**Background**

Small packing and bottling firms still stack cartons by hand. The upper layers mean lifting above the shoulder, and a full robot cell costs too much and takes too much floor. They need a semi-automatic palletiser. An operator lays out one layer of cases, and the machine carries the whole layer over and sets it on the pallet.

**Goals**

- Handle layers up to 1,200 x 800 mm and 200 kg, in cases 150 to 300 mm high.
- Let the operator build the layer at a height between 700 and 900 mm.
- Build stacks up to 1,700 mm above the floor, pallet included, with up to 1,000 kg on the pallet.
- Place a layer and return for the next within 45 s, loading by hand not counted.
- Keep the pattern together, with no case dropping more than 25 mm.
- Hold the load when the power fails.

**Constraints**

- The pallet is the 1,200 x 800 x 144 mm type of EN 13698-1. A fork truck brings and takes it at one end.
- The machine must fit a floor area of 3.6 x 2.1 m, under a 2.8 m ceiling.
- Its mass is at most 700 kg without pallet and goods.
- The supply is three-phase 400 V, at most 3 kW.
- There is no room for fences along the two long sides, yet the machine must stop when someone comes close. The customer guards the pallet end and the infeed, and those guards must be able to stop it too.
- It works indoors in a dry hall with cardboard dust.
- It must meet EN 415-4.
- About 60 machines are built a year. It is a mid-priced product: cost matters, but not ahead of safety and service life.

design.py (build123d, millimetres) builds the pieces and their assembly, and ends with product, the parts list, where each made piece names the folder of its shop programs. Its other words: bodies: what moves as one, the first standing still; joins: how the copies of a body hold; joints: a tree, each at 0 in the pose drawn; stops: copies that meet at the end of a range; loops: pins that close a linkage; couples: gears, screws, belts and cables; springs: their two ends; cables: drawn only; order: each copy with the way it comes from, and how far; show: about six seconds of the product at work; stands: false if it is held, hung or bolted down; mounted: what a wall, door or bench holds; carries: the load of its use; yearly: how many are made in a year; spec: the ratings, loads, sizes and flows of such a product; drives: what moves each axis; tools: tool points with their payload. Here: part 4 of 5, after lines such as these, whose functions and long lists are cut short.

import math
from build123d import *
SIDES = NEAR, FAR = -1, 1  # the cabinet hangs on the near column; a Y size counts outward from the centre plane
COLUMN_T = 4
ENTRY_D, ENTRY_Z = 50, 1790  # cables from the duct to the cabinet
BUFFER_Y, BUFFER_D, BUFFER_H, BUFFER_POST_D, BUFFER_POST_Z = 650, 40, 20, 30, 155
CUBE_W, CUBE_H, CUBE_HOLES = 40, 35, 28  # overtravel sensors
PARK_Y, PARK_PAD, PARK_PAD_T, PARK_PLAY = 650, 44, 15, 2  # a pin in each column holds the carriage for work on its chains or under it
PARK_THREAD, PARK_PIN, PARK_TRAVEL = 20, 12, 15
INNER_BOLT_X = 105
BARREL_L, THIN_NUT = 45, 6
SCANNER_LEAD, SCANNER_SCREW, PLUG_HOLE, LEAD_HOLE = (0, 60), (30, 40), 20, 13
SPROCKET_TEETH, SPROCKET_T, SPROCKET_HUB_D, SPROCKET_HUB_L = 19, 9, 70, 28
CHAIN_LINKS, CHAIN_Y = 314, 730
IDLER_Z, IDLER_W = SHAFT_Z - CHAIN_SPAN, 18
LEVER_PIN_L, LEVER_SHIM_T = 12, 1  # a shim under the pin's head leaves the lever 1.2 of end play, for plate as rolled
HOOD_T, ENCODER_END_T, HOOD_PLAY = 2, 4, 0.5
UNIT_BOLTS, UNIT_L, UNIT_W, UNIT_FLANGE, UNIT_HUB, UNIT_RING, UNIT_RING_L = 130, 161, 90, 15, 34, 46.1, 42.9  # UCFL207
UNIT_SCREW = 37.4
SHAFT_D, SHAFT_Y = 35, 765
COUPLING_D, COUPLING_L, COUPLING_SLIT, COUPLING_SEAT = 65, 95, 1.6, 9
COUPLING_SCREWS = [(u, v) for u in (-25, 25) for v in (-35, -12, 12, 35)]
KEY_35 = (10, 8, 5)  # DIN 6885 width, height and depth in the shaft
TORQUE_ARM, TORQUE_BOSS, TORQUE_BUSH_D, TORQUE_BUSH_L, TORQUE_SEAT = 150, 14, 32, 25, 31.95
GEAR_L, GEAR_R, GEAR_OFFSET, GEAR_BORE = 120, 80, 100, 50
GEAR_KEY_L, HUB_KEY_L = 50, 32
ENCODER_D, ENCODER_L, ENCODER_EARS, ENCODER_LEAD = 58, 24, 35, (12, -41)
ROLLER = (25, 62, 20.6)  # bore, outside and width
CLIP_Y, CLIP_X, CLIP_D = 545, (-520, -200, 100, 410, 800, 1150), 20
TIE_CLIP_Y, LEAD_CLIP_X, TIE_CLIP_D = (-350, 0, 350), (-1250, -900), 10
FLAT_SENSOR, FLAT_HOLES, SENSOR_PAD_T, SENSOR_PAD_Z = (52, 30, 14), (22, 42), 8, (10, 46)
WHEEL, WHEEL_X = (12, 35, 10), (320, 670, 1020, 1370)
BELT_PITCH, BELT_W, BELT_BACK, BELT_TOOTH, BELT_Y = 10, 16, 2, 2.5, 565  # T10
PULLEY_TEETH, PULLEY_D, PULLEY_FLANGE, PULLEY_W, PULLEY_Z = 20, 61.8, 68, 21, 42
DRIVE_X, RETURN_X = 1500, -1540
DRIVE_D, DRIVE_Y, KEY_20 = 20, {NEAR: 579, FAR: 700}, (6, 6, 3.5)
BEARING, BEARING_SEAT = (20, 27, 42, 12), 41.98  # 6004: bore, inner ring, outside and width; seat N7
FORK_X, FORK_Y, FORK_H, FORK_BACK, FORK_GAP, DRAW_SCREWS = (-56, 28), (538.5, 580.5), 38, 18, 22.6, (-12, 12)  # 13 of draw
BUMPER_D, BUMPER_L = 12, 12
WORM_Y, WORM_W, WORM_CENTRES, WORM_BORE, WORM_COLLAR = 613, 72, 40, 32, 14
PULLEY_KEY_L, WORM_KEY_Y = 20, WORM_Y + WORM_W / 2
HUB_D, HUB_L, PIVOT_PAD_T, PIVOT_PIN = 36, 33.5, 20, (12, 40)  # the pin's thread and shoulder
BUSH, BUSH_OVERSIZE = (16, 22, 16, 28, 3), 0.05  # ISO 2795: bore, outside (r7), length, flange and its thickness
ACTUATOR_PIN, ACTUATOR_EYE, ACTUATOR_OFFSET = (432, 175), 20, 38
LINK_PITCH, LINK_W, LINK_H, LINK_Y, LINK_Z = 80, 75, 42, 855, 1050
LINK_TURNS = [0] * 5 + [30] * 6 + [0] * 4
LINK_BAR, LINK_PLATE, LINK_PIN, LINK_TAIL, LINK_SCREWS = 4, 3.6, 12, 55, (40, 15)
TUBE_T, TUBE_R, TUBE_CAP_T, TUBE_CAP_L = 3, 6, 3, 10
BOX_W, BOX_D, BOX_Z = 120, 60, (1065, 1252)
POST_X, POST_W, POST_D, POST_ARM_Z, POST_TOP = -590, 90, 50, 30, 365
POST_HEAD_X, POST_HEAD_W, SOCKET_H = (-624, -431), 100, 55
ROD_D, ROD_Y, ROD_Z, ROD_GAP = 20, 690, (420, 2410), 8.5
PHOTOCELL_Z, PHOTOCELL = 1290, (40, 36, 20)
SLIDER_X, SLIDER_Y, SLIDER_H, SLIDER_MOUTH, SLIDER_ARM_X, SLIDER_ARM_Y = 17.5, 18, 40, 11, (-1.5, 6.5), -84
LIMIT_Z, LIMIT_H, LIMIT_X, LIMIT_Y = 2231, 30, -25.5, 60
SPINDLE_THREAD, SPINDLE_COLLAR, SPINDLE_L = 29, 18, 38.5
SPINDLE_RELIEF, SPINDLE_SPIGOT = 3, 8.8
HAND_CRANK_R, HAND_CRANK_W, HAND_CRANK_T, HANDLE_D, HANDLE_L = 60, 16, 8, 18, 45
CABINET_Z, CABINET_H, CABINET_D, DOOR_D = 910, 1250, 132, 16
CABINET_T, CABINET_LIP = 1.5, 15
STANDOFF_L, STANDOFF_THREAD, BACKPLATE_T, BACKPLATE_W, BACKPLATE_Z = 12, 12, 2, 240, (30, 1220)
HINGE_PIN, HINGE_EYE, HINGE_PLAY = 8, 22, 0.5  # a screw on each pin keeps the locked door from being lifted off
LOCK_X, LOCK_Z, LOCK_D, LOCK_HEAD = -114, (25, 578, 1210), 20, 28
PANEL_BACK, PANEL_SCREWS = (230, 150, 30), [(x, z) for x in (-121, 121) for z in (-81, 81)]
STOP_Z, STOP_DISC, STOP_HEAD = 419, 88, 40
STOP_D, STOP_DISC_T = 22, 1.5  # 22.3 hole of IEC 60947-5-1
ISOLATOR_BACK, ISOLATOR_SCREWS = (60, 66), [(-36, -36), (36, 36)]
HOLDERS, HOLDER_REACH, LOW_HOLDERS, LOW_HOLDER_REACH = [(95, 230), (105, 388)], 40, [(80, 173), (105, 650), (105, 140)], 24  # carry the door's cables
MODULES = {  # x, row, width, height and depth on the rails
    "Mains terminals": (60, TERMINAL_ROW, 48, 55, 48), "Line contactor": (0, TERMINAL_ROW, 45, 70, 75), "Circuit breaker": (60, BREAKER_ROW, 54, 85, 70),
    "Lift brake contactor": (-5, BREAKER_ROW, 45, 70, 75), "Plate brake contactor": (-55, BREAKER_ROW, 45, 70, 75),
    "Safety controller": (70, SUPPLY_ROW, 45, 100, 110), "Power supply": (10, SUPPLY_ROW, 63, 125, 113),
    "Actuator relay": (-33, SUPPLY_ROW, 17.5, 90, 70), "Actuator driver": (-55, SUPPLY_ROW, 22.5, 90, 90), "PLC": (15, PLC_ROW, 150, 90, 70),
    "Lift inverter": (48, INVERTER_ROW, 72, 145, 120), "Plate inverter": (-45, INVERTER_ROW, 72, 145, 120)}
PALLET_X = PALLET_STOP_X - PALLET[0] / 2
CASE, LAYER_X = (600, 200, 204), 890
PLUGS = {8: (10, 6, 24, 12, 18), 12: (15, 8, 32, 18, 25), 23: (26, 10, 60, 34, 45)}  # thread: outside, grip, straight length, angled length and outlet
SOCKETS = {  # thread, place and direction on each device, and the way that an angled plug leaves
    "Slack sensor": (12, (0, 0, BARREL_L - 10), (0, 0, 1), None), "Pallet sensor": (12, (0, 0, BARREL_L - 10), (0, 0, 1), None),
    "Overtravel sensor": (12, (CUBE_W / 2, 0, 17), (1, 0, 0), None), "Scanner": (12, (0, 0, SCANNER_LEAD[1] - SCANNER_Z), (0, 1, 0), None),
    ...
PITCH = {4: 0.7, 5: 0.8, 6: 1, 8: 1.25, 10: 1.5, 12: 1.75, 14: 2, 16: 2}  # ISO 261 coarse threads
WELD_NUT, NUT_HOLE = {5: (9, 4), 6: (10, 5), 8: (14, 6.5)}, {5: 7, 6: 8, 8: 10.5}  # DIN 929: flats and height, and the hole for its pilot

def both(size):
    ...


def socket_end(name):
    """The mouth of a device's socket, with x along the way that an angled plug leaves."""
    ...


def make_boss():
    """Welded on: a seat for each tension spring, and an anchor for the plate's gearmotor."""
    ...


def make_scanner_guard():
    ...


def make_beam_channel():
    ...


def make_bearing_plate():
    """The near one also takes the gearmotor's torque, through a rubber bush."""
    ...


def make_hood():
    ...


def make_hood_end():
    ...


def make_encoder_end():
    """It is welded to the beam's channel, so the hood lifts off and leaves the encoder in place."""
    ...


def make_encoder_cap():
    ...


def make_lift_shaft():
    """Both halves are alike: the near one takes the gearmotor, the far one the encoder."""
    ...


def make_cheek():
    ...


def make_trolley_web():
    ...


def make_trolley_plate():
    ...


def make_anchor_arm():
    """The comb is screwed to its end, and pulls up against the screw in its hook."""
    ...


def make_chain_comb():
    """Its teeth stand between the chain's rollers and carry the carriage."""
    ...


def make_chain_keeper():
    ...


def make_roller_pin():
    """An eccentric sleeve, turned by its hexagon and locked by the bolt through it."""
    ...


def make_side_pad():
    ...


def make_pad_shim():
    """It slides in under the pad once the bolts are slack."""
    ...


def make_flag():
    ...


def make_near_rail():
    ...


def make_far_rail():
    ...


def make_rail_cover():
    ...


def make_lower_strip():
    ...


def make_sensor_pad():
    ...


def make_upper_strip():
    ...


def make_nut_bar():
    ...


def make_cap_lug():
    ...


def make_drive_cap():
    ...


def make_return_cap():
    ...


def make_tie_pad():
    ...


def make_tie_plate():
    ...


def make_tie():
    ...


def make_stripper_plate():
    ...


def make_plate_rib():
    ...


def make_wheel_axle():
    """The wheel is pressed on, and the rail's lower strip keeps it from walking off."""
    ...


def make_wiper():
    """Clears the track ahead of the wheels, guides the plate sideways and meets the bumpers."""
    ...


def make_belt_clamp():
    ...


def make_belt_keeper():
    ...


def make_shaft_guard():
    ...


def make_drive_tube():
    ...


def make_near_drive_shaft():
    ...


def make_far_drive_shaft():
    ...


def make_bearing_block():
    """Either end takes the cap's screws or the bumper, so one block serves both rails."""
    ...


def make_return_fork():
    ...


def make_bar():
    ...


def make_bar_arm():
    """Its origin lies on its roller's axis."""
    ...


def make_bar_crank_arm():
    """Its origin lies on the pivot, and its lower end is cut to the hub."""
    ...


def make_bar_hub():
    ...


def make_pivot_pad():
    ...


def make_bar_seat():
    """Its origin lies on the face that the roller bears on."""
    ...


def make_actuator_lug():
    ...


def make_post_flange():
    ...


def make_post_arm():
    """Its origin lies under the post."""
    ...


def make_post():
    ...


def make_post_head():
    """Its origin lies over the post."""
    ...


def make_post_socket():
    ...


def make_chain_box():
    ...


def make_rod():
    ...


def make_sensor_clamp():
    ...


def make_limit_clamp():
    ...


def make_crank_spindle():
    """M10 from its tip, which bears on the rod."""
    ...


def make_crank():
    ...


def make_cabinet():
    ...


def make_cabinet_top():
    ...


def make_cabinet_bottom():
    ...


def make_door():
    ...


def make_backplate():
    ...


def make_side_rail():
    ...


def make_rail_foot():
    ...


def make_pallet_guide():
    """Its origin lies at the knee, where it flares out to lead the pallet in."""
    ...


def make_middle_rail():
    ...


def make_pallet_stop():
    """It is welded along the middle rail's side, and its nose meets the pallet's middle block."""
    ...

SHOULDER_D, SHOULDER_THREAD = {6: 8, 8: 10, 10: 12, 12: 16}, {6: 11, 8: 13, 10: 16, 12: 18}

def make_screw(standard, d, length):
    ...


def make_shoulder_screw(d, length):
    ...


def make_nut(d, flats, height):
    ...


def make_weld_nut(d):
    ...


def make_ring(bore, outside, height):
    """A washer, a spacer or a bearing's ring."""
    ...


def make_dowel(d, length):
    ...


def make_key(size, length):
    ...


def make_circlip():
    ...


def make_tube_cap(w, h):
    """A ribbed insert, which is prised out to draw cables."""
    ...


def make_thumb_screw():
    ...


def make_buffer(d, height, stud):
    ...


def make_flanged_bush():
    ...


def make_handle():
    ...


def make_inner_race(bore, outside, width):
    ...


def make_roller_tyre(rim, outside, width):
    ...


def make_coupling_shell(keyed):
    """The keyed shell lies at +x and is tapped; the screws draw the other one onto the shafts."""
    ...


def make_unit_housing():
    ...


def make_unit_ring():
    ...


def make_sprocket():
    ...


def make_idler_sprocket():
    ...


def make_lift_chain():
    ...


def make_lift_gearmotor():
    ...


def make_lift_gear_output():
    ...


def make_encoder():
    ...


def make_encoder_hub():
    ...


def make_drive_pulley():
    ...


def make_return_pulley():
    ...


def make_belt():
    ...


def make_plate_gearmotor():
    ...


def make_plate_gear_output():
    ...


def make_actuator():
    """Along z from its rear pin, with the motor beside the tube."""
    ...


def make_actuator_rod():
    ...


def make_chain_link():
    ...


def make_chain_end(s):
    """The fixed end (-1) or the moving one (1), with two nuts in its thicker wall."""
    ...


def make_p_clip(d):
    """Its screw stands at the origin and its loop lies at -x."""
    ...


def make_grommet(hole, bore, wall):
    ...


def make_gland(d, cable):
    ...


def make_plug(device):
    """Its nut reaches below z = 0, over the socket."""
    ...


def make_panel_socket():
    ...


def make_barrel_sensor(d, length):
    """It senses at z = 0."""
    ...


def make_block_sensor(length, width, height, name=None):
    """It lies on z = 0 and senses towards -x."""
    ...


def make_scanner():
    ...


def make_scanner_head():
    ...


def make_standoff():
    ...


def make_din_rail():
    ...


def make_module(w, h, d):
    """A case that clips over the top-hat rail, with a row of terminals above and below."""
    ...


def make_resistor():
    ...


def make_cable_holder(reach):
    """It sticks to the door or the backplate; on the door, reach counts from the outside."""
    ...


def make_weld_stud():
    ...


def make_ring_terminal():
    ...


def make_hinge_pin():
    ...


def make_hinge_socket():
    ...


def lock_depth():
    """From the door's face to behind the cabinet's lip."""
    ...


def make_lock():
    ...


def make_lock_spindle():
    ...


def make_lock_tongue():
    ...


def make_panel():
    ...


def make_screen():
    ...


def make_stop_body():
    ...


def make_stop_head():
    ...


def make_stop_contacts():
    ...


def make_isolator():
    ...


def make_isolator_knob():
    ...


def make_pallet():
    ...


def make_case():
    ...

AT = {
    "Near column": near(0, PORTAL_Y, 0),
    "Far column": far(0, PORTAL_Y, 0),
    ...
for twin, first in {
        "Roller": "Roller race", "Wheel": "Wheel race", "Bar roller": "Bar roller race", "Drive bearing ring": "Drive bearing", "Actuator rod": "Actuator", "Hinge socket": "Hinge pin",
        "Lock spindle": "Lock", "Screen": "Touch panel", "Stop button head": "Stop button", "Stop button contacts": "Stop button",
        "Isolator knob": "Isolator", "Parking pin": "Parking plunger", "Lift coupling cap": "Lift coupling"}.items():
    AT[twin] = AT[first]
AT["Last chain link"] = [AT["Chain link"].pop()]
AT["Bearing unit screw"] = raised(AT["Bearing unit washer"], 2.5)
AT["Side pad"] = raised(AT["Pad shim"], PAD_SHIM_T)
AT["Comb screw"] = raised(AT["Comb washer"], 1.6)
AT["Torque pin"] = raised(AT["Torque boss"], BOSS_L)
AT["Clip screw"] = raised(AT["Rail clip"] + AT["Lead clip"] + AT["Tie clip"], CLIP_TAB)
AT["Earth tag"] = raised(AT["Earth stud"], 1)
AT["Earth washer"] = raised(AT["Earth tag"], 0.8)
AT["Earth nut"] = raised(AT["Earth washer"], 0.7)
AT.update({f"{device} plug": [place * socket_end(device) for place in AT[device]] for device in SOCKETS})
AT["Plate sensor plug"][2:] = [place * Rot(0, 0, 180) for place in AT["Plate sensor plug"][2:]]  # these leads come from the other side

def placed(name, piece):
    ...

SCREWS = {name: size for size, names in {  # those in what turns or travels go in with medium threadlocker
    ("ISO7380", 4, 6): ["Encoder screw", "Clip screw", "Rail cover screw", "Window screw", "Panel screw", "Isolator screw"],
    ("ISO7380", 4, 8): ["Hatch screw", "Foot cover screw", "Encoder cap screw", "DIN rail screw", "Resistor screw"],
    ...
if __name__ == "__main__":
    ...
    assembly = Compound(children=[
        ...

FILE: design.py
        *placed("Lever shim", make_ring(10.2, 16, LEVER_SHIM_T)),  # Lever shim
        *placed("Lever pin", make_shoulder_screw(8, LEVER_PIN_L)),  # Lever pin
        *placed("Lever pin nut", make_nut(8, 13, 4)),  # Lever pin nut
        *placed("Idler washer", make_ring(17, 30, 3)),  # Idler washer
        *placed("Idler race", make_inner_race(16, 24, IDLER_W)),  # Idler race
        *placed("Idler sprocket", make_idler_sprocket()),  # Idler sprocket
        *placed("Idler screw", make_screw(*SCREWS["Idler screw"])),  # Idler screw
        *placed("Idler nut", make_nut(16, 24, 8)),  # Idler nut
        *placed("Slack sensor", make_barrel_sensor(12, BARREL_L)),  # Slack sensor
        *placed("Slack sensor nut", make_nut(12, 18, THIN_NUT)),  # Slack sensor nut
        *placed("Pallet sensor", make_barrel_sensor(12, BARREL_L)),  # Pallet sensor
        *placed("Pallet sensor nut", make_nut(12, 18, THIN_NUT)),  # Pallet sensor nut
        *placed("Scanner guard", make_scanner_guard()),  # Scanner guard
        *placed("Scanner", make_scanner()),  # Scanner
        *placed("Scanner head", make_scanner_head()),  # Scanner head
        *placed("Scanner screw", make_screw(*SCREWS["Scanner screw"])),  # Scanner screw
        *placed("Guard screw", make_screw(*SCREWS["Guard screw"])),  # Guard screw
        *placed("Beam channel", make_beam_channel()),  # Beam channel
        *placed("Bearing plate", make_bearing_plate()),  # Bearing plate
        *placed("Head bolt", make_screw(*SCREWS["Head bolt"])),  # Head bolt
        *placed("Hood", make_hood()),  # Hood
        *placed("Hood end", make_hood_end()),  # Hood end
        *placed("Encoder end", make_encoder_end()),  # Encoder end
        *placed("Hood screw", make_screw(*SCREWS["Hood screw"])),  # Hood screw
        *placed("Hood nut", make_weld_nut(5)),  # Hood nut
        *placed("Lift shaft", make_lift_shaft()),  # Lift shaft
        *placed("Lift coupling", make_coupling_shell(True)),  # Lift coupling
        *placed("Lift coupling cap", make_coupling_shell(False)),  # Lift coupling cap
        *placed("Lift coupling key", make_key(KEY_35, HUB_KEY_L)),  # Lift coupling key
        *placed("Lift coupling screw", make_screw(*SCREWS["Lift coupling screw"])),  # Lift coupling screw
        *placed("Gear key", make_key(KEY_35, GEAR_KEY_L)),  # Gear key
        *placed("Sprocket key", make_key(KEY_35, HUB_KEY_L)),  # Sprocket key
        *placed("Lift gearmotor", make_lift_gearmotor()),  # Lift gearmotor
        *placed("Lift gear output", make_lift_gear_output()),  # Lift gear output
        *placed("Gear set screw", make_screw(*SCREWS["Gear set screw"])),  # Gear set screw
        *placed("Torque bush", make_ring(16.2, TORQUE_BUSH_D, TORQUE_BUSH_L)),  # Torque bush
        *placed("Torque screw", make_screw(*SCREWS["Torque screw"])),  # Torque screw
        *placed("Bearing unit", make_unit_housing()),  # Bearing unit
        *placed("Bearing unit ring", make_unit_ring()),  # Bearing unit ring
        *placed("Bearing set screw", make_screw(*SCREWS["Bearing set screw"])),  # Bearing set screw
        *placed("Bearing unit washer", make_ring(15, 28, 2.5)),  # Bearing unit washer
        *placed("Drive sprocket", make_sprocket()),  # Drive sprocket
        *placed("Sprocket set screw", make_screw(*SCREWS["Sprocket set screw"])),  # Sprocket set screw
        *placed("Lift chain", make_lift_chain()),  # Lift chain
        *placed("Encoder", make_encoder()),  # Encoder
        *placed("Encoder hub", make_encoder_hub()),  # Encoder hub
        *placed("Encoder stub", make_shoulder_screw(10, 60)),  # Encoder stub
        *placed("Encoder set screw", make_screw(*SCREWS["Encoder set screw"])),  # Encoder set screw
        *placed("Encoder screw", make_screw(*SCREWS["Encoder screw"])),  # Encoder screw
        *placed("Encoder cap", make_encoder_cap()),  # Encoder cap
        *placed("Encoder cap screw", make_screw(*SCREWS["Encoder cap screw"])),  # Encoder cap screw
        *placed("Cheek", make_cheek()),  # Cheek
        *placed("Pivot pad", make_pivot_pad()),  # Pivot pad
        *placed("Bar seat", make_bar_seat()),  # Bar seat
        *placed("Trolley web", make_trolley_web()),  # Trolley web
        *placed("Trolley plate", make_trolley_plate()),  # Trolley plate
        *placed("Anchor arm", make_anchor_arm()),  # Anchor arm
        *placed("Chain comb", make_chain_comb()),  # Chain comb
        *placed("Comb nut", make_weld_nut(6)),  # Comb nut
        *placed("Comb washer", make_ring(8.4, 16, 1.6)),  # Comb washer
        *placed("Comb screw", make_screw(*SCREWS["Comb screw"])),  # Comb screw
        *placed("Level screw", make_screw(*SCREWS["Level screw"])),  # Level screw
        *placed("Chain keeper", make_chain_keeper()),  # Chain keeper
        *placed("Chain keeper screw", make_screw(*SCREWS["Chain keeper screw"])),  # Chain keeper screw
        *placed("Roller pin", make_roller_pin()),  # Roller pin
        *placed("Roller pin bolt", make_screw(*SCREWS["Roller pin bolt"])),  # Roller pin bolt
        *placed("Roller race", make_inner_race(ROLLER[0], 34, ROLLER[2])),  # Roller race
        *placed("Roller circlip", make_circlip()),  # Roller circlip
        *placed("Pad shim", make_pad_shim()),  # Pad shim
        *placed("Side pad", make_side_pad()),  # Side pad
        *placed("Side pad screw", make_screw(*SCREWS["Side pad screw"])),  # Side pad screw
        *placed("Flag", make_flag()),  # Flag
        *placed("Flag screw", make_screw(*SCREWS["Flag screw"])),  # Flag screw
        *placed("Near rail", make_near_rail()),  # Near rail
        *placed("Far rail", make_far_rail()),  # Far rail
        *placed("Lower strip", make_lower_strip()),  # Lower strip
        *placed("Rail cover", make_rail_cover()),  # Rail cover
        *placed("Rail cover screw", make_screw(*SCREWS["Rail cover screw"])),  # Rail cover screw
        *placed("Upper strip", make_upper_strip()),  # Upper strip
        *placed("Nut bar", make_nut_bar()),  # Nut bar
        *placed("Cheek bolt", make_screw(*SCREWS["Cheek bolt"])),  # Cheek bolt
        *placed("Cap lug", make_cap_lug()),  # Cap lug
        *placed("Return cap", make_return_cap()),  # Return cap
        *placed("Return cap screw", make_screw(*SCREWS["Return cap screw"])),  # Return cap screw
        *placed("Drive cap", make_drive_cap()),  # Drive cap
        *placed("Drive cap screw", make_screw(*SCREWS["Drive cap screw"])),  # Drive cap screw
        *placed("Tie pad", make_tie_pad()),  # Tie pad
        *placed("Tie", make_tie()),  # Tie
        *placed("Tie plate", make_tie_plate()),  # Tie plate
        *placed("Tie bolt", make_screw(*SCREWS["Tie bolt"])),  # Tie bolt
        *placed("Sensor pad", make_sensor_pad()),  # Sensor pad
        *placed("Plate sensor", make_block_sensor(*FLAT_SENSOR, "Plate sensor")),  # Plate sensor
        *placed("Plate sensor screw", make_screw(*SCREWS["Plate sensor screw"])),  # Plate sensor screw
        *placed("Rail clip", make_p_clip(CLIP_D)),  # Rail clip
        *placed("Lead clip", make_p_clip(TIE_CLIP_D)),  # Lead clip
        *placed("Tie clip", make_p_clip(TIE_CLIP_D)),  # Tie clip
        *placed("Return fork", make_return_fork()),  # Return fork
        *placed("Return race", make_inner_race(12, 18, FORK_GAP - 0.2)),  # Return race
        *placed("Return pulley", make_return_pulley()),  # Return pulley
        *placed("Return pin", make_dowel(12, 40)),  # Return pin
        *placed("Jack screw", make_screw(*SCREWS["Jack screw"])),  # Jack screw
        *placed("Draw screw", make_screw(*SCREWS["Draw screw"])),  # Draw screw
        *placed("Return bumper", make_buffer(BUMPER_D, BUMPER_L, 6)),  # Return bumper
        *placed("Near drive shaft", make_near_drive_shaft()),  # Near drive shaft
        *placed("Far drive shaft", make_far_drive_shaft()),  # Far drive shaft
        *placed("Drive tube", make_drive_tube()),  # Drive tube
        *placed("Shaft guard", make_shaft_guard()),  # Shaft guard
        *placed("Bearing block", make_bearing_block()),  # Bearing block
        *placed("Block screw", make_screw(*SCREWS["Block screw"])),  # Block screw
        *placed("Drive bumper", make_buffer(BUMPER_D, BUMPER_L, 6)),  # Drive bumper
        *placed("Drive bearing", make_ring(BEARING[1] + 0.2, *BEARING[2:])),  # Drive bearing
        *placed("Pulley key", make_key(KEY_20, PULLEY_KEY_L)),  # Pulley key
        *placed("Worm key", make_key(KEY_20, HUB_KEY_L)),  # Worm key
        *placed("Drive pulley", make_drive_pulley()),  # Drive pulley
        *placed("Pulley set screw", make_screw(*SCREWS["Pulley set screw"])),  # Pulley set screw
        *placed("Plate belt", make_belt()),  # Plate belt
        *placed("Plate gearmotor", make_plate_gearmotor()),  # Plate gearmotor
        *placed("Plate gear output", make_plate_gear_output()),  # Plate gear output
        *placed("Worm set screw", make_screw(*SCREWS["Worm set screw"])),  # Worm set screw
        *placed("Torque boss", make_boss()),  # Torque boss
        *placed("Torque pin", make_shoulder_screw(6, 20)),  # Torque pin
        *placed("Stripper plate", make_stripper_plate()),  # Stripper plate
        *placed("Plate rib", make_plate_rib()),  # Plate rib
        *placed("Wheel axle", make_wheel_axle()),  # Wheel axle
        *placed("Wheel bolt", make_screw(*SCREWS["Wheel bolt"])),  # Wheel bolt
        *placed("Wheel race", make_inner_race(WHEEL[0], 17, WHEEL[2])),  # Wheel race
        *placed("Wiper", make_wiper()),  # Wiper
        *placed("Wiper screw", make_screw(*SCREWS["Wiper screw"])),  # Wiper screw
        *placed("Belt clamp", make_belt_clamp()),  # Belt clamp
        *placed("Belt keeper", make_belt_keeper()),  # Belt keeper
        *placed("Belt clamp screw", make_screw(*SCREWS["Belt clamp screw"])),  # Belt clamp screw
        *placed("Bar", make_bar()),  # Bar
        *placed("Bar crank arm", make_bar_crank_arm()),  # Bar crank arm
        *placed("Bar hub", make_bar_hub()),  # Bar hub
        *placed("Bar bush", make_flanged_bush()),  # Bar bush
        *placed("Bar pivot", make_shoulder_screw(*PIVOT_PIN)),  # Bar pivot
        *placed("Bar arm", make_bar_arm()),  # Bar arm
        *placed("Bar roller axle", make_wheel_axle()),  # Bar roller axle
        *placed("Bar roller bolt", make_screw(*SCREWS["Bar roller bolt"])),  # Bar roller bolt
        *placed("Bar roller race", make_inner_race(WHEEL[0], 17, WHEEL[2])),  # Bar roller race
        *placed("Bar roller", make_roller_tyre(17, *WHEEL[1:])),  # Bar roller
        *placed("Actuator lug", make_actuator_lug()),  # Actuator lug
        *placed("Actuator", make_actuator()),  # Actuator
        *placed("Actuator pin", make_shoulder_screw(6, ACTUATOR_EYE)),  # Actuator pin
        *placed("Post flange", make_post_flange()),  # Post flange
        *placed("Post bolt", make_screw(*SCREWS["Post bolt"])),  # Post bolt
        *placed("Post arm", make_post_arm()),  # Post arm
        *placed("Post arm cap", make_tube_cap(POST_D, POST_D)),  # Post arm cap
        *placed("Post", make_post()),  # Post
        *placed("Post head", make_post_head()),  # Post head
        *placed("Post head cap", make_tube_cap(POST_HEAD_W, POST_D)),  # Post head cap
        *placed("Post socket", make_post_socket()),  # Post socket
        *placed("Socket screw", make_screw(*SCREWS["Socket screw"])),  # Socket screw
        *placed("Chain box", make_chain_box()),  # Chain box
        *placed("Chain box lid", make_tube_cap(BOX_D, BOX_W)),  # Chain box lid
        *placed("Chain end screw", make_screw(*SCREWS["Chain end screw"])),  # Chain end screw
        *placed("Chain box screw", make_screw(*SCREWS["Chain box screw"])),  # Chain box screw
        *placed("Chain box nut", make_weld_nut(5)),  # Chain box nut
        *placed("Fixed chain end", make_chain_end(-1)),  # Fixed chain end
        *placed("Moving chain end", make_chain_end(1)),  # Moving chain end
        *placed("Chain link", make_chain_link()),  # Chain link
        *placed("Rod", make_rod()),  # Rod
        *placed("Rod spacer", make_ring(5.3, 10, ROD_GAP)),  # Rod spacer
        *placed("Rod screw", make_screw(*SCREWS["Rod screw"])),  # Rod screw
        *placed("Sensor clamp", make_sensor_clamp()),  # Sensor clamp
        *placed("Thumb screw", make_thumb_screw()),  # Thumb screw
        *placed("Photocell", make_block_sensor(*PHOTOCELL, "Photocell")),  # Photocell
        *placed("Reflector", make_block_sensor(*PHOTOCELL)),  # Reflector
        *placed("Photocell screw", make_screw(*SCREWS["Photocell screw"])),  # Photocell screw
        *placed("Limit clamp", make_limit_clamp()),  # Limit clamp
        *placed("Limit sensor", make_block_sensor(*FLAT_SENSOR, "Limit sensor")),  # Limit sensor
        *placed("Limit sensor screw", make_screw(*SCREWS["Limit sensor screw"])),  # Limit sensor screw
        *placed("Crank spindle", make_crank_spindle()),  # Crank spindle
        *placed("Crank", make_crank()),  # Crank
        *placed("Crank handle", make_handle()),  # Crank handle
        *placed("Cabinet", make_cabinet()),  # Cabinet
        *placed("Cabinet bottom", make_cabinet_bottom()),  # Cabinet bottom
        *placed("Cabinet top", make_cabinet_top()),  # Cabinet top
        *placed("Standoff", make_standoff()),  # Standoff
        *placed("Backplate", make_backplate()),  # Backplate
        *placed("Backplate screw", make_screw(*SCREWS["Backplate screw"])),  # Backplate screw
        *placed("Encoder grommet", make_grommet(LEAD_HOLE, 8, ENCODER_END_T)),  # Encoder grommet
        *placed("Box grommet", make_grommet(ENTRY_D, 45, CABINET_T + TUBE_T)),  # Box grommet
        *placed("Cable holder", make_cable_holder(HOLDER_REACH)),  # Cable holder
        *placed("Low cable holder", make_cable_holder(LOW_HOLDER_REACH)),  # Low cable holder
        *placed("Cable clamp", make_cable_holder(LOW_HOLDER_REACH)),  # Cable clamp
        *placed("Backplate nut", make_nut(4, 7, 3.2)),  # Backplate nut
        *placed("Backplate grommet", make_grommet(ENTRY_D, 45, BACKPLATE_T)),  # Backplate grommet
        *placed("DIN rail", make_din_rail()),  # DIN rail
        *placed("DIN rail screw", make_screw(*SCREWS["DIN rail screw"])),  # DIN rail screw
        *placed("Mains terminals", make_module(*MODULES["Mains terminals"][2:])),  # Mains terminals
        *placed("Line contactor", make_module(*MODULES["Line contactor"][2:])),  # Line contactor
        *placed("Circuit breaker", make_module(*MODULES["Circuit breaker"][2:])),  # Circuit breaker
        *placed("Lift brake contactor", make_module(*MODULES["Lift brake contactor"][2:])),  # Lift brake contactor
        *placed("Plate brake contactor", make_module(*MODULES["Plate brake contactor"][2:])),  # Plate brake contactor
        *placed("Safety controller", make_module(*MODULES["Safety controller"][2:])),  # Safety controller
        *placed("Power supply", make_module(*MODULES["Power supply"][2:])),  # Power supply
        *placed("Actuator relay", make_module(*MODULES["Actuator relay"][2:])),  # Actuator relay
        *placed("Actuator driver", make_module(*MODULES["Actuator driver"][2:])),  # Actuator driver
        *placed("PLC", make_module(*MODULES["PLC"][2:])),  # PLC
        *placed("Lift inverter", make_module(*MODULES["Lift inverter"][2:])),  # Lift inverter
        *placed("Plate inverter", make_module(*MODULES["Plate inverter"][2:])),  # Plate inverter
        *placed("Braking resistor", make_resistor()),  # Braking resistor
        *placed("Resistor screw", make_screw(*SCREWS["Resistor screw"])),  # Resistor screw
        *placed("Mains gland", make_gland(20, 11)),  # Mains gland
        *placed("Mains gland nut", make_nut(20, 26, 5)),  # Mains gland nut
        *placed("Lead gland", make_gland(12, 4)),  # Lead gland
        *placed("Lead gland nut", make_nut(12, 17, 5)),  # Lead gland nut
        *placed("Guard socket", make_panel_socket()),  # Guard socket
        *placed("Guard socket nut", make_nut(16, 19, 5)),  # Guard socket nut
        *placed("Earth stud", make_weld_stud()),  # Earth stud
        *placed("Hinge pin", make_hinge_pin()),  # Hinge pin
        *placed("Hinge screw", make_screw(*SCREWS["Hinge screw"])),  # Hinge screw
        *placed("Door", make_door()),  # Door
        *placed("Lock", make_lock()),  # Lock
        *placed("Lock nut", make_nut(LOCK_D, 24, 4)),  # Lock nut
        *placed("Lock tongue", make_lock_tongue()),  # Lock tongue
        *placed("Lock screw", make_screw(*SCREWS["Lock screw"])),  # Lock screw
        *placed("Touch panel", make_panel()),  # Touch panel
        *placed("Panel screw", make_screw(*SCREWS["Panel screw"])),  # Panel screw
        *placed("Stop disc", make_ring(STOP_D + 0.3, STOP_DISC, STOP_DISC_T)),  # Stop disc
        *placed("Stop button", make_stop_body()),  # Stop button
        *placed("Stop button nut", make_ring(STOP_D, 29, 6)),  # Stop button nut
        *placed("Isolator", make_isolator()),  # Isolator
        *placed("Isolator screw", make_screw(*SCREWS["Isolator screw"])),  # Isolator screw
        *placed("Side rail", make_side_rail()),  # Side rail
        *placed("Rail foot", make_rail_foot()),  # Rail foot
        *placed("Pallet guide", make_pallet_guide()),  # Pallet guide
        *placed("Middle rail", make_middle_rail()),  # Middle rail
        *placed("Pallet stop", make_pallet_stop()),  # Pallet stop
        *placed("Pallet", make_pallet()),  # Pallet
        *placed("Stacked case", make_case()),  # Stacked case
        *placed("Case", make_case()),  # Case
        *placed("Roller", make_roller_tyre(34, *ROLLER[1:])),  # Roller
        *placed("Wheel", make_roller_tyre(17, *WHEEL[1:])),  # Wheel
        *placed("Drive bearing ring", make_ring(*BEARING[:2], BEARING[3])),  # Drive bearing ring
        *placed("Actuator rod", make_actuator_rod()),  # Actuator rod
        *placed("Hinge socket", make_hinge_socket()),  # Hinge socket
        *placed("Lock spindle", make_lock_spindle()),  # Lock spindle
        *placed("Screen", make_screen()),  # Screen
        *placed("Stop button head", make_stop_head()),  # Stop button head
        *placed("Stop button contacts", make_stop_contacts()),  # Stop button contacts
        *placed("Isolator knob", make_isolator_knob()),  # Isolator knob
        *placed("Last chain link", make_chain_link()),  # Last chain link
        *placed("Bearing unit screw", make_screw(*SCREWS["Bearing unit screw"])),  # Bearing unit screw
        *placed("Clip screw", make_screw(*SCREWS["Clip screw"])),  # Clip screw
        *placed("Earth tag", make_ring_terminal()),  # Earth tag
        *placed("Earth washer", make_ring(6.4, 11, 0.7)),  # Earth washer
        *placed("Earth nut", make_nut(6, 10, 5.2)),  # Earth nut
        *placed("Slack sensor plug", make_plug("Slack sensor")),  # Slack sensor plug
        *placed("Pallet sensor plug", make_plug("Pallet sensor")),  # Pallet sensor plug
        *placed("Overtravel sensor plug", make_plug("Overtravel sensor")),  # Overtravel sensor plug
        *placed("Scanner plug", make_plug("Scanner")),  # Scanner plug
        *placed("Encoder plug", make_plug("Encoder")),  # Encoder plug
        *placed("Actuator plug", make_plug("Actuator")),  # Actuator plug
        *placed("Photocell plug", make_plug("Photocell")),  # Photocell plug
        *placed("Plate sensor plug", make_plug("Plate sensor")),  # Plate sensor plug
        *placed("Limit sensor plug", make_plug("Limit sensor")),  # Limit sensor plug
        *placed("Lift gearmotor plug", make_plug("Lift gearmotor")),  # Lift gearmotor plug
        *placed("Plate gearmotor plug", make_plug("Plate gearmotor")),  # Plate gearmotor plug
    ])


# ---------------------------------------------------------------- pieces

ORANGE, BLACK = "#e2482c paint", "#1d1d1f paint"  # RAL 2002 and RAL 9005 powder
STEEL, STRONG_STEEL, ALUMINIUM = "mild steel S235", "structural steel S355", "aluminium 6061-T6"
MADE = {
    (STRONG_STEEL, ORANGE): ["Near column", "Far column", "Near column lip", "Far column lip", "Track"],
    (STEEL, ORANGE): ["Nut strip", "Head plate", "Strip lug", "Parking pad", "Beam channel", "Bearing plate", "Encoder end",
                      "Cheek", "Pivot pad", "Bar seat", "Trolley web", "Trolley plate", "Anchor arm", "Chain comb"],
    ("steel DC01", ORANGE): ["Cable duct", "Hatch cover", "Window cover", "Hood", "Hood end", "Cabinet", "Cabinet top", "Cabinet bottom", "Door"],
    (STEEL, BLACK): ["Foot base", "Outer foot plate", "Inner foot plate", "Near foot cover", "Far foot cover", "Buffer post", "Spring boss",
                     "Near tension bracket", "Far tension bracket", "Lever stop", "Scanner guard", "Near rail", "Far rail", "Torque boss",
                     "Lower strip", "Upper strip", "Sensor pad", "Rail cover", "Nut bar", "Cap lug", "Return cap", "Drive cap", "Tie pad", "Tie", "Tie plate",
                     "Bar", "Bar arm", "Bar crank arm", "Bar hub", "Actuator lug", "Post flange", "Post arm", "Post", "Post head", "Post socket",
                     "Chain box", "Side rail", "Rail foot", "Pallet guide", "Middle rail", "Pallet stop"],
    ("steel DC01", "#2e2f31 paint"): ["Slot strip"],
    (STRONG_STEEL, "zinc steel"): ["Tension lever"],
    (STEEL, "zinc steel"): ["Chain keeper"],
    (STEEL, "blackened steel"): ["Crank"],
    (STRONG_STEEL, "blackened steel"): ["Crank spindle"],
    (STRONG_STEEL, "bright steel"): ["Drive tube", "Near drive shaft", "Far drive shaft"],
    ("steel C45", "bright steel"): ["Lift shaft", "Roller pin", "Wheel axle", "Bar roller axle"],
    ("galvanised steel DX51D", "zinc steel"): ["Backplate", "Foot shim", "Pad shim"],
    ("stainless steel 304", "stainless steel"): ["Stripper plate", "Plate rib", "Flag", "Belt keeper"],
    (ALUMINIUM, "aluminium"): ["Rod", "Sensor clamp", "Bearing block", "Return fork", "Belt clamp", "Shaft guard"],
    (ALUMINIUM, "black anodised aluminium"): ["Limit clamp"],
    ("acetal (POM)", "white plastic"): ["Side pad", "Wiper"],
    ("PA12", "#2e2f31 plastic"): ["Encoder cap"],
    ("spring steel", "zinc steel"): ["Tension spring"]}

def thread(male, d, start, end, pitch=None):
    start, end = [[0, 0, point] if isinstance(point, (int, float)) else list(point) for point in (start, end)]
    return {"male": male, "d": d, "pitch": pitch or PITCH[d], "from": start, "to": end}


def bought(what, material, finish, grams, *threads, **more):
    return {"bought": what, "material": material, "finish": finish, "grams": grams, **({"threads": list(threads)} if threads else {}), **more}


def screw(standard, d, length):
    if standard.startswith("ISO"):
        return {"bought": f"{standard} M{d}x{length}"}
    kind = "hex flange bolt M{} x {}, class 8.8, zinc plated, DIN 6921" if standard == "DIN6921" else "low head socket screw M{} x {}, class 8.8, DIN 7984"
    return bought(kind.format(d, length), "steel, class 8.8", "zinc steel", round(0.006 * d * d * (length + 2 * d)), thread(True, d, 0, -length))


def shoulder_screw(d, length, grams):
    return bought(f"shoulder screw {SHOULDER_D[d]} x {length}, M{d}, ISO 7379, 12.9", "alloy steel 12.9", "bright steel", grams, thread(True, d, 0, -SHOULDER_THREAD[d]))


def key(size, length):
    return bought(f"parallel key DIN6885 A {size[0]} x {size[1]} x {length}, steel C45", "steel C45", "bright steel", round(0.0073 * size[0] * size[1] * length))


def tube_cap(w, h):
    return bought(f"ribbed insert for a {w} x {h} tube", "LDPE", "black plastic", round(w * h / 250))


def socket_thread(device):
    d, mouth = SOCKETS[device][0], socket_end(device)
    return thread(True, d, mouth.position, (mouth * Pos(0, 0, -PLUGS[d][1])).position, 1)


def plug(device):
    d, _, _, angled = SOCKETS[device]
    return bought(f"keyed plug M{d}, {'angled' if angled else 'straight'}, with coupling nut", "TPU", "black plastic", round(d ** 3 / 100), thread(False, d, 0, -PLUGS[d][1], 1))


def weld_nut(d, finish):
    return bought(f"hexagon weld nut M{d}, DIN 929", STEEL, finish, round(0.011 * d ** 3, 1), thread(False, d, -0.8, WELD_NUT[d][1]))


def clip(d):
    return bought(f"moulded cable loop for {d} mm, 12 wide, one M4 hole", "PA6", "black plastic", round(d / 6, 1))


def grommet(hole, bore, wall):
    return bought(f"rubber grommet for a {hole} mm hole, {hole} x {bore}, {wall} mm panel", "rubber", "black rubber", round(hole / 10))


def module(what, grams):
    return bought(what, "PC-ABS V0", "light grey plastic", grams)


LIFT_MOTOR = "parallel-shaft gear motor 400 V 1.1 kW, 50:1, hollow shaft 35, with brake 10 N m"
PLATE_MOTOR = "worm gear motor 400 V 0.37 kW, 20:1, hollow shaft 20, with torque arm and brake 4 N m"
ACTUATOR = "electric linear actuator 24 V 70 W, 500 N, 45 mm/s, stroke 100, with adjustable end switches and motor brake"
BEARING_UNIT = "oval flanged ball bearing unit UCFL207 with grub screws"
COUPLING = f"rigid two-piece clamp coupling {COUPLING_D} x {COUPLING_L}, bore {SHAFT_D}, with keyway"
IDLER = "idler sprocket 10B-1, 19 teeth, with sealed ball bearing, bore 16"
ENCODER = "hollow-shaft absolute multi-turn encoder 24 V 1 W, 58 mm, bore 12"
TRACK_ROLLER, PLATE_WHEEL = "sealed ball bearing track roller 25 x 62 x 20.6", "sealed ball bearing track roller 12 x 35 x 10"
RETURN_PULLEY = f"idler pulley T10, {PULLEY_TEETH} teeth, with sealed ball bearings, bore 12"
CABLE_CHAIN = "cable chain 75 x 42, pitch 80, bend radius 75"
SCANNER = "safety laser scanner 24 V 8 W, 4 m field, two outputs"
TOUCH_PANEL = "touch panel 24 V 10 W, 8 inch"
STOP_BUTTON = "emergency stop switch 24 V 3 A, 22 mm, mushroom 40, two NC contacts, for a 3 mm panel"
ISOLATOR = "main switch 400 V 20 A, 3-pole, lockable"
HINGE, LOCK = "weld-on hinge 12 x 60 with leaves, a tapped pin and a stop at 90 degrees", "quarter-turn cabinet lock M20 with tongue"
PLUNGER = f"index plunger M{PARK_THREAD} x 1.5, pin {PARK_PIN}, travel {PARK_TRAVEL}, with rest position"
BUFFER = bought(f"rubber buffer {BUFFER_D} x {BUFFER_H}, stud M8 x 8", "rubber", "black rubber", 45, thread(True, 8, 0, -8))
BUMPER = bought("rubber buffer 12 x 12, stud M6 x 8", "rubber", "black rubber", 4, thread(True, 6, 0, -8))
SMALL_GLAND = bought("cable gland M12, for a 4 mm cable", "PA6", "black plastic", 4, thread(True, 12, 0, -8, 1.5))
CARTON = bought("carton 600 x 200 x 204", "card", "#d2b667 paint", 8000, prop=True)

PIECES = {name: {"folder": "boss" if name.endswith("boss") else name.lower().replace(" ", "_"), "material": material, "finish": finish}
          for (material, finish), names in MADE.items() for name in names}
PIECES["Bar roller axle"]["folder"] = PIECES["Wheel axle"]["folder"]
PIECES["Crank spindle"]["threads"] = [thread(True, 10, 0, SPINDLE_THREAD - SPINDLE_RELIEF)]
PIECES["Limit clamp"]["threads"] = [thread(False, 10, (LIMIT_X, 0, 0), (-ROD_D / 2, 0, 0))]
PIECES.update({name: screw(*size) for name, size in SCREWS.items()})
PIECES.update({
    "Lever pin": shoulder_screw(8, LEVER_PIN_L, 21), "Bar pivot": shoulder_screw(*PIVOT_PIN, 112),
    "Lever shim": bought(f"shim washer 10 x 16 x {LEVER_SHIM_T}, DIN 988", "steel", "zinc steel", 1),
    "Actuator pin": shoulder_screw(6, ACTUATOR_EYE, 15), "Torque pin": shoulder_screw(6, 20, 15), "Encoder stub": shoulder_screw(10, 60, 76),
    "Lever pin nut": {"bought": "ISO4035 M8"}, "Earth nut": {"bought": "ISO4032 M6"},
    "Idler nut": {"bought": "ISO4035 M16"}, "Backplate nut": {"bought": "ISO4032 M4"},
    "Column nut": weld_nut(8, ORANGE), "Hood nut": weld_nut(5, ORANGE), "Chain box nut": weld_nut(5, BLACK), "Comb nut": weld_nut(6, ORANGE),
    "Slack sensor nut": {"bought": "ISO4035 M12x1"}, "Pallet sensor nut": {"bought": "ISO4035 M12x1"},
    "Idler washer": {"bought": "ISO7089 M16"}, "Bearing unit washer": {"bought": "ISO7089 M14"}, "Comb washer": {"bought": "ISO7089 M8"},
    "Floor anchor": bought("concrete screw with hex flange head, zinc plated", "steel", "zinc steel", 35),
    "Parking plunger": bought(PLUNGER, "steel", "blackened steel", 70, thread(True, PARK_THREAD, 0, -PARK_PAD_T - COLUMN_T, 1.5)),
    "Parking pin": bought(PLUNGER, "steel", "blackened steel", 60),
    "Post arm cap": tube_cap(POST_D, POST_D), "Post head cap": tube_cap(POST_HEAD_W, POST_D), "Chain box lid": tube_cap(BOX_W, BOX_D),
    "Return pin": {"bought": "ISO2338 12x40"}, "Drive bearing": {"bought": "BEARING 6004"}, "Drive bearing ring": {"bought": "BEARING 6004"},
    "Gear key": key(KEY_35, GEAR_KEY_L), "Sprocket key": key(KEY_35, HUB_KEY_L), "Lift coupling key": key(KEY_35, HUB_KEY_L),
    "Pulley key": key(KEY_20, PULLEY_KEY_L), "Worm key": key(KEY_20, HUB_KEY_L),
    "Lift coupling": bought(COUPLING, "steel C45", "blackened steel", 770, *[thread(False, 8, (COUPLING_SLIT / 2, y, z), (19, y, z)) for y, z in COUPLING_SCREWS]),
    "Lift coupling cap": bought(COUPLING, "steel C45", "blackened steel", 700),
    "Roller circlip": bought("shaft circlip DIN 471 25 x 1.2, groove 23.9 x 1.3", "spring steel", "blackened steel", 2),
    "Thumb screw": bought("knurled thumb screw M6 x 12, with collar, head 24 x 15", "stainless steel 303", "stainless steel", 28, thread(True, 6, 0, -12)),
    "Crank handle": bought("taper handle 18 x 45, stud M6", "PA6-GF30", "black plastic", 16, thread(True, 6, 0, -HAND_CRANK_T)),
    "Rod spacer": bought("aluminium round spacer M5 x 8.5, plain, outside 10", "aluminium", "aluminium", 1),
    "Bar bush": bought("flanged sintered bush {} x {} x {}, flange {} x {}".format(*BUSH), "sintered bronze", "bronze", 24),
    "Top buffer": BUFFER, "Bottom buffer": BUFFER, "Return bumper": BUMPER, "Drive bumper": BUMPER,
    "Torque bush": bought("bonded rubber bush 16 x 32 x 25 in steel sleeves", "steel", "zinc steel", 60),

    "Lift gearmotor": bought(LIFT_MOTOR, "aluminium and steel", "#4a5a6a paint", 24000, thread(False, 16, (TORQUE_ARM, -TORQUE_BOSS, 0), (TORQUE_ARM, 12, 0))),
    "Lift gear output": bought(LIFT_MOTOR, "steel", "bright steel", 1100, thread(False, 8, (-GEAR_BORE / 2 - 0.5, 0, 9), (-SHAFT_D / 2, 0, 9))),
    "Bearing unit": bought(BEARING_UNIT, "cast iron", "green paint", 1030),
    "Bearing unit ring": bought(BEARING_UNIT, "bearing steel 100Cr6", "bright steel", 220, thread(False, 6, (-UNIT_RING / 2, 0, UNIT_SCREW), (-SHAFT_D / 2, 0, UNIT_SCREW))),
    "Drive sprocket": bought("sprocket 10B-1, 19 hardened teeth, bore 35, keyway 10", "steel C45", "blackened steel", 950,
                             thread(False, 8, (-SPROCKET_HUB_D / 2, 0, SPROCKET_HUB_L - 10), (-SHAFT_D / 2, 0, SPROCKET_HUB_L - 10))),
    "Idler sprocket": bought(IDLER, "steel C45", "blackened steel", 480), "Idler race": bought(IDLER, "bearing steel 100Cr6", "bright steel", 40),
    "Lift chain": bought(f"roller chain 10B-1, simplex, {CHAIN_LINKS} pitches", "steel", "blackened steel", 4700),
    "Encoder": bought(ENCODER, "aluminium", "aluminium", 200),
    "Encoder hub": bought(ENCODER, "stainless steel 303", "stainless steel", 70, thread(False, 4, (-11, 0, ENCODER_L + 5), (-6, 0, ENCODER_L + 5))),
    "Roller": bought(TRACK_ROLLER, "bearing steel 100Cr6", "bright steel", 260), "Roller race": bought(TRACK_ROLLER, "bearing steel 100Cr6", "bright steel", 60),
    "Wheel": bought(PLATE_WHEEL, "bearing steel 100Cr6", "bright steel", 40), "Wheel race": bought(PLATE_WHEEL, "bearing steel 100Cr6", "bright steel", 10),
    "Bar roller": bought(PLATE_WHEEL, "bearing steel 100Cr6", "bright steel", 40), "Bar roller race": bought(PLATE_WHEEL, "bearing steel 100Cr6", "bright steel", 10),
    "Plate gearmotor": bought(PLATE_MOTOR, "aluminium and steel", "#4a5a6a paint", 10000),
    "Plate gear output": bought(PLATE_MOTOR, "steel", "bright steel", 400, thread(False, 6, *[(0, -d / 2, WORM_W + WORM_COLLAR / 2) for d in (WORM_BORE, DRIVE_D)])),
    "Drive pulley": bought(f"timing pulley T10, {PULLEY_TEETH} teeth, 16 mm belt, bore 20, keyway", "steel C45", "blackened steel", 420, thread(False, 6, (-28, 0, 0), (-DRIVE_D / 2, 0, 0))),
    "Return pulley": bought(RETURN_PULLEY, "aluminium", "aluminium", 170), "Return race": bought(RETURN_PULLEY, "bearing steel 100Cr6", "bright steel", 30),
    "Plate belt": bought(f"timing belt T10, 16 wide, steel cords, {2 * (DRIVE_X - RETURN_X) + PULLEY_TEETH * BELT_PITCH} long", "TPU", "white plastic", 490),
    "Actuator": bought(ACTUATOR, "aluminium and zinc", "black paint", 720), "Actuator rod": bought(ACTUATOR, "stainless steel", "chrome", 280),
    "Chain link": bought(CABLE_CHAIN + ", link", "PA6-GF30", "#2a2a2c plastic", 75),
    "Last chain link": bought(CABLE_CHAIN + ", pivoting end bracket", "PA6-GF30", "#2a2a2c plastic", 75),
    **{name: bought(f"{CABLE_CHAIN}, {kind} end bracket", "PA6-GF30", "#2a2a2c plastic", 70, *[
        thread(False, 5, (s * LINK_SCREWS[0], y, -s * LINK_H / 2), (s * LINK_SCREWS[0], y, -s * (LINK_H / 2 - LINK_BAR - 3))) for y in both(LINK_SCREWS[1])])
       for name, kind, s in (("Fixed chain end", "fixed", -1), ("Moving chain end", "pivoting", 1))},

    "Overtravel sensor": bought("cube inductive safety sensor 24 V 0.5 W, 40 x 40, range 15, two outputs", "PBT-GF30", "black plastic", 110,
                                *[thread(False, 5, (x, 0, 0), (x, 0, 10)) for x in both(CUBE_HOLES / 2)]),
    "Slack sensor": bought("inductive safety sensor M12 24 V 0.5 W, range 4, two outputs", "brass", "nickel", 30, thread(True, 12, 0, BARREL_L, 1)),
    "Pallet sensor": bought("diffuse photoelectric sensor M12 24 V 0.5 W, range 800", "brass", "nickel", 30, thread(True, 12, 0, BARREL_L, 1)),
    **{name: bought(f"flat inductive sensor 24 V 0.2 W, 52 x 30 x 14, range {reach}", "PBT-GF30", "black plastic", 40)
       for name, reach in (("Plate sensor", 10), ("Limit sensor", 20))},
    "Photocell": bought("retro-reflective photocell 24 V 0.5 W, range 4 m", "ABS", "#2f7fd0 plastic", 35),
    "Reflector": bought("prism reflector 36 x 20 in a holder", "ABS", "grey plastic", 25),
    "Scanner": bought(SCANNER, "aluminium", "#e8c61a paint", 650, *[thread(False, 5, (x, -SCANNER_SCREW[1], 0), (x, -SCANNER_SCREW[1], 10)) for x in both(SCANNER_SCREW[0])]),
    "Scanner head": bought(SCANNER, "PC", "black plastic", 350),
    "Rail clip": clip(CLIP_D), "Lead clip": clip(TIE_CLIP_D), "Tie clip": clip(TIE_CLIP_D),
    "Backplate grommet": grommet(ENTRY_D, 45, BACKPLATE_T), "Box grommet": grommet(ENTRY_D, 45, CABINET_T + TUBE_T),
    "Encoder grommet": grommet(LEAD_HOLE, 8, ENCODER_END_T),
    **{name: bought(f"self-adhesive stand-off cable holder, {reach} high", "PA6", "white plastic", 3)
       for name, reach in (("Cable holder", HOLDER_REACH), ("Low cable holder", LOW_HOLDER_REACH), ("Cable clamp", LOW_HOLDER_REACH))},
    "Earth washer": bought("serrated toothed lock washer M6, DIN 6798 A", "spring steel", "zinc steel", 0.4),
    "Mains gland": bought("cable gland M20, for an 11 mm cable", "PA6", "black plastic", 13, thread(True, 20, 0, -8, 1.5)),
    "Mains gland nut": bought("gland locknut M20 x 1.5", "PA6", "black plastic", 2, thread(False, 20, 0, 5, 1.5)),
    "Lead gland": SMALL_GLAND, "Column gland": SMALL_GLAND,
    "Lead gland nut": bought("gland locknut M12 x 1.5", "PA6", "black plastic", 1, thread(False, 12, 0, 5, 1.5)),
    "Guard socket": bought("keyed panel socket M12, 8 poles, 24 V 2 A, thread M16 x 1.5", "brass", "nickel", 20, thread(True, 16, 0, -9, 1.5)),
    "Guard socket nut": bought("gland locknut M16 x 1.5", "brass", "nickel", 4, thread(False, 16, 0, 5, 1.5)),
    **{f"{device} plug": plug(device) for device in SOCKETS},
    "Earth stud": bought("weld stud M6 x 10, ISO 13918 PT, steel 4.8, copper plated", "steel 4.8", "copper", 2, thread(True, 6, 1, 10)),
    "Earth tag": bought("crimp ring terminal M6 for the earth wire, 4 to 6 mm2", "copper", "tin", 1),
    "Standoff": bought("hexagon standoff M8 x 12, male and female", "steel", "zinc steel", 14, thread(True, 8, 0, -STANDOFF_THREAD), thread(False, 8, STANDOFF_L, 2.5)),
    "DIN rail": bought("top-hat rail EN 60715 35 x 7.5, 200 long", "steel", "zinc steel", 65),
    "Mains terminals": module("terminal block 400 V 32 A, three phases, neutral and five earths", 110),
    "Circuit breaker": module("circuit breaker 400 V C10, 3-pole", 350),
    "Line contactor": module("contactor 400 V 12 A, 3-pole, coil 24 V 3 W, with mirror contact", 350),
    "Lift brake contactor": module("safety contactor 400 V 9 A, coil 24 V 3 W, with brake rectifier", 350),
    "Plate brake contactor": module("safety contactor 400 V 9 A, coil 24 V 3 W, with brake rectifier", 350),
    "Safety controller": module("safety controller 24 V 4 W, 20 inputs, 4 two-channel outputs", 300),
    "Power supply": module("power supply 400 V to 24 V 10 A with fuse", 1000),
    "Actuator relay": module("safety relay 24 V 6 A, two forcibly guided contacts, coil 24 V 1 W", 110),
    "Actuator driver": module("reversing motor driver 24 V 6 A with current limit", 120),
    "PLC": module("PLC 24 V 8 W, 16 inputs, 8 outputs", 450),
    "Lift inverter": module("inverter 400 V 1.5 kW with safe torque off, chopper and fan", 1300),
    "Plate inverter": module("inverter 400 V 0.55 kW with safe torque off and fan", 1100),
    "Braking resistor": bought("braking resistor 150 ohm 200 W with thermal cut-out", "aluminium", "aluminium", 550),
    "Hinge pin": bought(HINGE, STEEL, ORANGE, 52, thread(False, 5, HINGE_EYE + HINGE_PLAY, HINGE_EYE + HINGE_PLAY - 12)), "Hinge socket": bought(HINGE, STEEL, ORANGE, 22),
    "Lock": bought(LOCK, "zinc", "chrome", 35, thread(True, LOCK_D, 0, -DOOR_D, 1.5)),
    "Lock spindle": bought(LOCK, "zinc", "chrome", 20, thread(False, 6, -lock_depth() - 3, -lock_depth() + 9)),
    "Lock tongue": bought("lock tongue 24, hexagon 9", "steel", "zinc steel", 10),
    "Lock nut": bought("lock ring nut M20 x 1.5", "steel", "zinc steel", 6, thread(False, LOCK_D, 0, 4, 1.5)),
    "Touch panel": bought(TOUCH_PANEL, "PC-ABS", "#e6e6e8 plastic", 900, *[thread(False, 4, (x, z, 0), (x, z, 6)) for x, z in PANEL_SCREWS]),
    "Screen": bought(TOUCH_PANEL, "PET", "#1f55b4 plastic", 100),  # glass behind a polyester foil
    "Stop disc": bought("yellow ground for an emergency stop, 88 mm", "PC", "#f0c818 plastic", 10),
    "Stop button": bought(STOP_BUTTON, "PA6", "#f0c818 plastic", 14, thread(True, STOP_D, -0.5, -10, 1.5)),
    "Stop button head": bought(STOP_BUTTON, "PA6", "red plastic", 14),
    "Stop button nut": bought(STOP_BUTTON, "PA6", "grey plastic", 4, thread(False, STOP_D, 0, 6, 1.5)),
    "Stop button contacts": bought(STOP_BUTTON, "PA6", "grey plastic", 28),
    "Isolator": bought(ISOLATOR, "PA6 V0", "black plastic", 260, *[thread(False, 4, (x, z, 0), (x, z, 7)) for x, z in ISOLATOR_SCREWS]),
    "Isolator knob": bought(ISOLATOR, "PA6", "black plastic", 50),
    "Pallet": bought("EUR pallet 1200 x 800", "pine", "pine", 22000, prop=True), "Stacked case": CARTON, "Case": CARTON})
for device in SOCKETS.keys() - {"Slack sensor", "Pallet sensor"}:  # a barrel's own thread takes its plug
    PIECES[device].setdefault("threads", []).append(socket_thread(device))


# ---------------------------------------------------------------- bodies and joints

SIDE = {NEAR: "near", FAR: "far"}


def place_of(copy):
    name, number = copy.rsplit("-", 1)
    return AT[name][int(number) - 1]


def copies(*names, side=None):
    return [f"{name}-{k + 1}" for name in names for k, place in enumerate(AT[name]) if side is None or place.position.Y * side > 0]


def nearest(copy, *names):
    return min(copies(*names), key=lambda other: (place_of(other).position - place_of(copy).position).length)


def joined(kind, names, *to):
    """Each copy of names to the nearest copy of to."""
    return [[copy, nearest(copy, *to), kind] for copy in copies(*names)]


def on_lip(strip):
    return place_of(strip).position.X == INNER_BOLT_X


def figures(v):
    return [round(c, 4) for c in v]


def joint(name, kind, on, copy, axis=None, **more):
    """It moves the body of the same name, at the origin of a copy and along that copy's z unless an axis is given."""
    place = place_of(copy)
    return {"name": name, "type": kind, "on": on, "moves": name, "at": figures(place.position), "axis": figures(axis or place.z_axis.direction), **more}


def earth_point(k):
    return [f"Earth {name}-{k}" for name in ("stud", "tag", "washer", "nut")]


COLUMNS, LIPS, BRACKETS, RAILS, DRIVE_SHAFTS = [(f"Near {name}", f"Far {name}") for name in ("column", "column lip", "tension bracket", "rail", "drive shaft")]
ON_CABINET, ON_DOOR, ON_BEAM, ON_RAIL = map(earth_point, (1, 2, 3, 4))
LINKS, LINK_COPIES = [f"link {k + 1}" for k in range(len(LINK_TURNS))], copies("Chain link", "Last chain link")
BODIES = {
    "frame": copies(*COLUMNS),
    "lift": copies(
        "Cheek", "Pivot pad", "Bar seat", "Trolley web", "Trolley plate", "Anchor arm", "Chain comb", "Comb nut", "Comb washer", "Comb screw", "Level screw",
        "Chain keeper", "Chain keeper screw", "Roller pin", "Roller pin bolt", "Roller race", "Roller circlip", "Pad shim", "Side pad", "Side pad screw",
        "Flag", "Flag screw", *RAILS, "Lower strip", "Upper strip", "Sensor pad", "Rail cover", "Rail cover screw", "Lead clip",
        "Nut bar", "Cheek bolt", "Cap lug", "Return cap", "Return cap screw", "Drive cap", "Drive cap screw", "Tie pad", "Tie", "Tie plate", "Tie bolt",
        "Plate sensor", "Plate sensor plug", "Plate sensor screw", "Rail clip", "Tie clip", "Clip screw", "Return fork", "Return race", "Return pin", "Draw screw", "Jack screw",
        "Return bumper", "Bearing block", "Block screw", "Drive bumper", "Drive bearing", "Shaft guard", "Plate belt", "Plate gearmotor", "Plate gearmotor plug",
        "Torque boss", "Torque pin", "Bar pivot", "Actuator lug", "Post flange", "Post bolt", "Post arm", "Post arm cap", "Post", "Post head", "Post head cap",
        "Post socket", "Socket screw", "Moving chain end") + ["Actuator pin-1"] + ON_RAIL,
    "plate": copies("Stripper plate", "Plate rib", "Wheel axle", "Wheel bolt", "Wheel race", "Wiper", "Wiper screw", "Belt clamp", "Belt keeper", "Belt clamp screw"),
    "bar": copies("Bar", "Bar arm", "Bar crank arm", "Bar hub", "Bar bush", "Bar roller axle", "Bar roller bolt", "Bar roller race") + ["Actuator pin-2"],
    "bar roller": copies("Bar roller"),
    "actuator": copies("Actuator", "Actuator plug"),
    "actuator rod": copies("Actuator rod"),
    "lift shaft": copies("Lift shaft", "Gear key", "Sprocket key", "Lift gear output", "Gear set screw", "Bearing unit ring", "Bearing set screw",
                         "Drive sprocket", "Sprocket set screw", "Encoder hub", "Encoder stub", "Encoder set screw", "Lift coupling", "Lift coupling cap",
                         "Lift coupling key", "Lift coupling screw"),
    "drive shaft": copies(*DRIVE_SHAFTS, "Drive tube", "Drive bearing ring", "Pulley key", "Worm key", "Drive pulley", "Pulley set screw", "Plate gear output", "Worm set screw"),
    **{f"{SIDE[s]} tensioner": copies("Tension lever", "Idler washer", "Idler race", "Idler screw", "Idler nut", side=s) for s in SIDES},
    **{f"{SIDE[s]} idler": copies("Idler sprocket", side=s) for s in SIDES},
    **{f"{SIDE[s]} return pulley": copies("Return pulley", side=s) for s in SIDES},
    **{f"{SIDE[s]} parking pin": copies("Parking pin", side=s) for s in SIDES},
    **{copy.lower().replace("-", " "): [copy] for copy in copies("Roller", "Wheel")},
    **{link: [copy] for link, copy in zip(LINKS, LINK_COPIES)},
    "limit": copies("Limit clamp", "Limit sensor", "Limit sensor plug", "Limit sensor screw"),
    "crank": copies("Crank spindle", "Crank", "Crank handle"),
    "door": copies("Door", "Hinge socket", "Lock", "Lock nut", "Touch panel", "Screen", "Panel screw", "Stop disc", "Stop button", "Stop button nut",
                   "Stop button contacts", "Isolator", "Isolator screw", "Cable holder", "Low cable holder") + ON_DOOR,
    **{f"lock {k}": [f"Lock spindle-{k}", f"Lock tongue-{k}", f"Lock screw-{k}"] for k in (1, 2, 3)},
    "stop button": copies("Stop button head"),
    "isolator": copies("Isolator knob"),
    "pallet": copies("Pallet", "Stacked case"),
    "layer": copies("Case")}

JOINS = [
    # MIG, stitched along the long seams
    *joined("weld", [*LIPS, "Track", "Cable duct", "Head plate", "Parking pad"], *COLUMNS), *joined("weld", ["Strip lug"], "Head plate"),
    *[[strip, nearest(strip, *(LIPS if on_lip(strip) else COLUMNS)), "weld"] for strip in copies("Nut strip")],
    *joined("weld", ["Outer foot plate", "Inner foot plate", "Buffer post", "Spring boss"], "Foot base"), *joined("weld", ["Lever stop"], *BRACKETS),
    *joined("weld", ["Bearing plate", "Encoder end"], "Beam channel"), *joined("weld", ["Hood end"], "Hood"),
    *joined("weld", ["Trolley web", "Anchor arm"], "Trolley plate"), *joined("weld", ["Trolley web", "Pivot pad", "Bar seat"], "Cheek"),
    *joined("weld", ["Lower strip", "Upper strip", "Nut bar", "Cap lug", "Torque boss", "Actuator lug"], *RAILS), *joined("weld", ["Tie pad", "Sensor pad"], "Lower strip"),
    *joined("weld", ["Tie plate"], "Tie"), *joined("weld", ["Bar arm", "Bar crank arm"], "Bar"), *joined("weld", ["Bar hub"], "Bar crank arm"),
    *joined("weld", ["Post flange", "Post"], "Post arm"), *joined("weld", ["Post", "Post socket"], "Post head"),
    *joined("weld", ["Rail foot", "Pallet guide"], "Side rail"), *joined("weld", ["Pallet stop"], "Middle rail"),
    # Projection welds
    *[[f"{on}-1", nut, "weld"] for on, name in (("Near column", "Column nut"), ("Beam channel", "Hood nut"), ("Chain box", "Chain box nut")) for nut in copies(name)],
    *joined("weld", ["Comb nut"], "Chain comb"),
    # TIG, and capacitor discharge for the studs
    *joined("weld", ["Plate rib"], "Stripper plate"), *joined("weld", ["Crank"], "Crank spindle"), *joined("weld", DRIVE_SHAFTS, "Drive tube"),
    *joined("weld", ["Cabinet top", "Cabinet bottom", "Hinge pin"], "Cabinet"), *joined("weld", ["Hinge socket"], "Door"),
    *[[f"{on}-1", stud, "weld"] for stud, on in zip(copies("Earth stud"), ("Cabinet bottom", "Door", "Beam channel", "Near rail"))],
    *joined("press", ["Wheel race"], "Wheel axle"), *joined("press", ["Bar roller race"], "Bar roller axle"), *joined("press", ["Return pin"], "Return fork"),
    *joined("press", ["Drive bearing"], "Bearing block"), *[[f"Drive bearing ring-{k}", f"{shaft}-1", "press"] for k, shaft in enumerate(DRIVE_SHAFTS, 1)],
    *joined("press", DRIVE_SHAFTS, "Drive tube"), *joined("clamp", ["Lift shaft"], "Lift coupling"),
    *joined("press", ["Post arm cap"], "Post arm"), *joined("press", ["Post head cap"], "Post head"), *joined("press", ["Chain box lid"], "Chain box"),
    *joined("press", ["Bar bush"], "Bar hub"), *joined("press", ["Torque bush"], "Bearing plate"),
    *joined("glue", ["Cable holder", "Low cable holder"], "Door"), *joined("glue", ["Cable clamp"], "Backplate"),
    *joined("snap", MODULES, "DIN rail"), *joined("snap", ["Roller circlip"], "Roller pin"),
    *[[a, b, "snap"] for a, b in zip(["Fixed chain end-1"] + LINK_COPIES, LINK_COPIES)],
    *[[case, "Pallet-1" if k < 8 else f"Stacked case-{k - 7}", "rests"] for k, case in enumerate(copies("Stacked case"))]]

LAYER_END = LAYER_X - PALLET_X  # how far the bar pushes the layer along the plate
LIMIT_DROP = PHOTOCELL_Z + SLIDER_H / 2 + LIMIT_H / 2 - LIMIT_Z
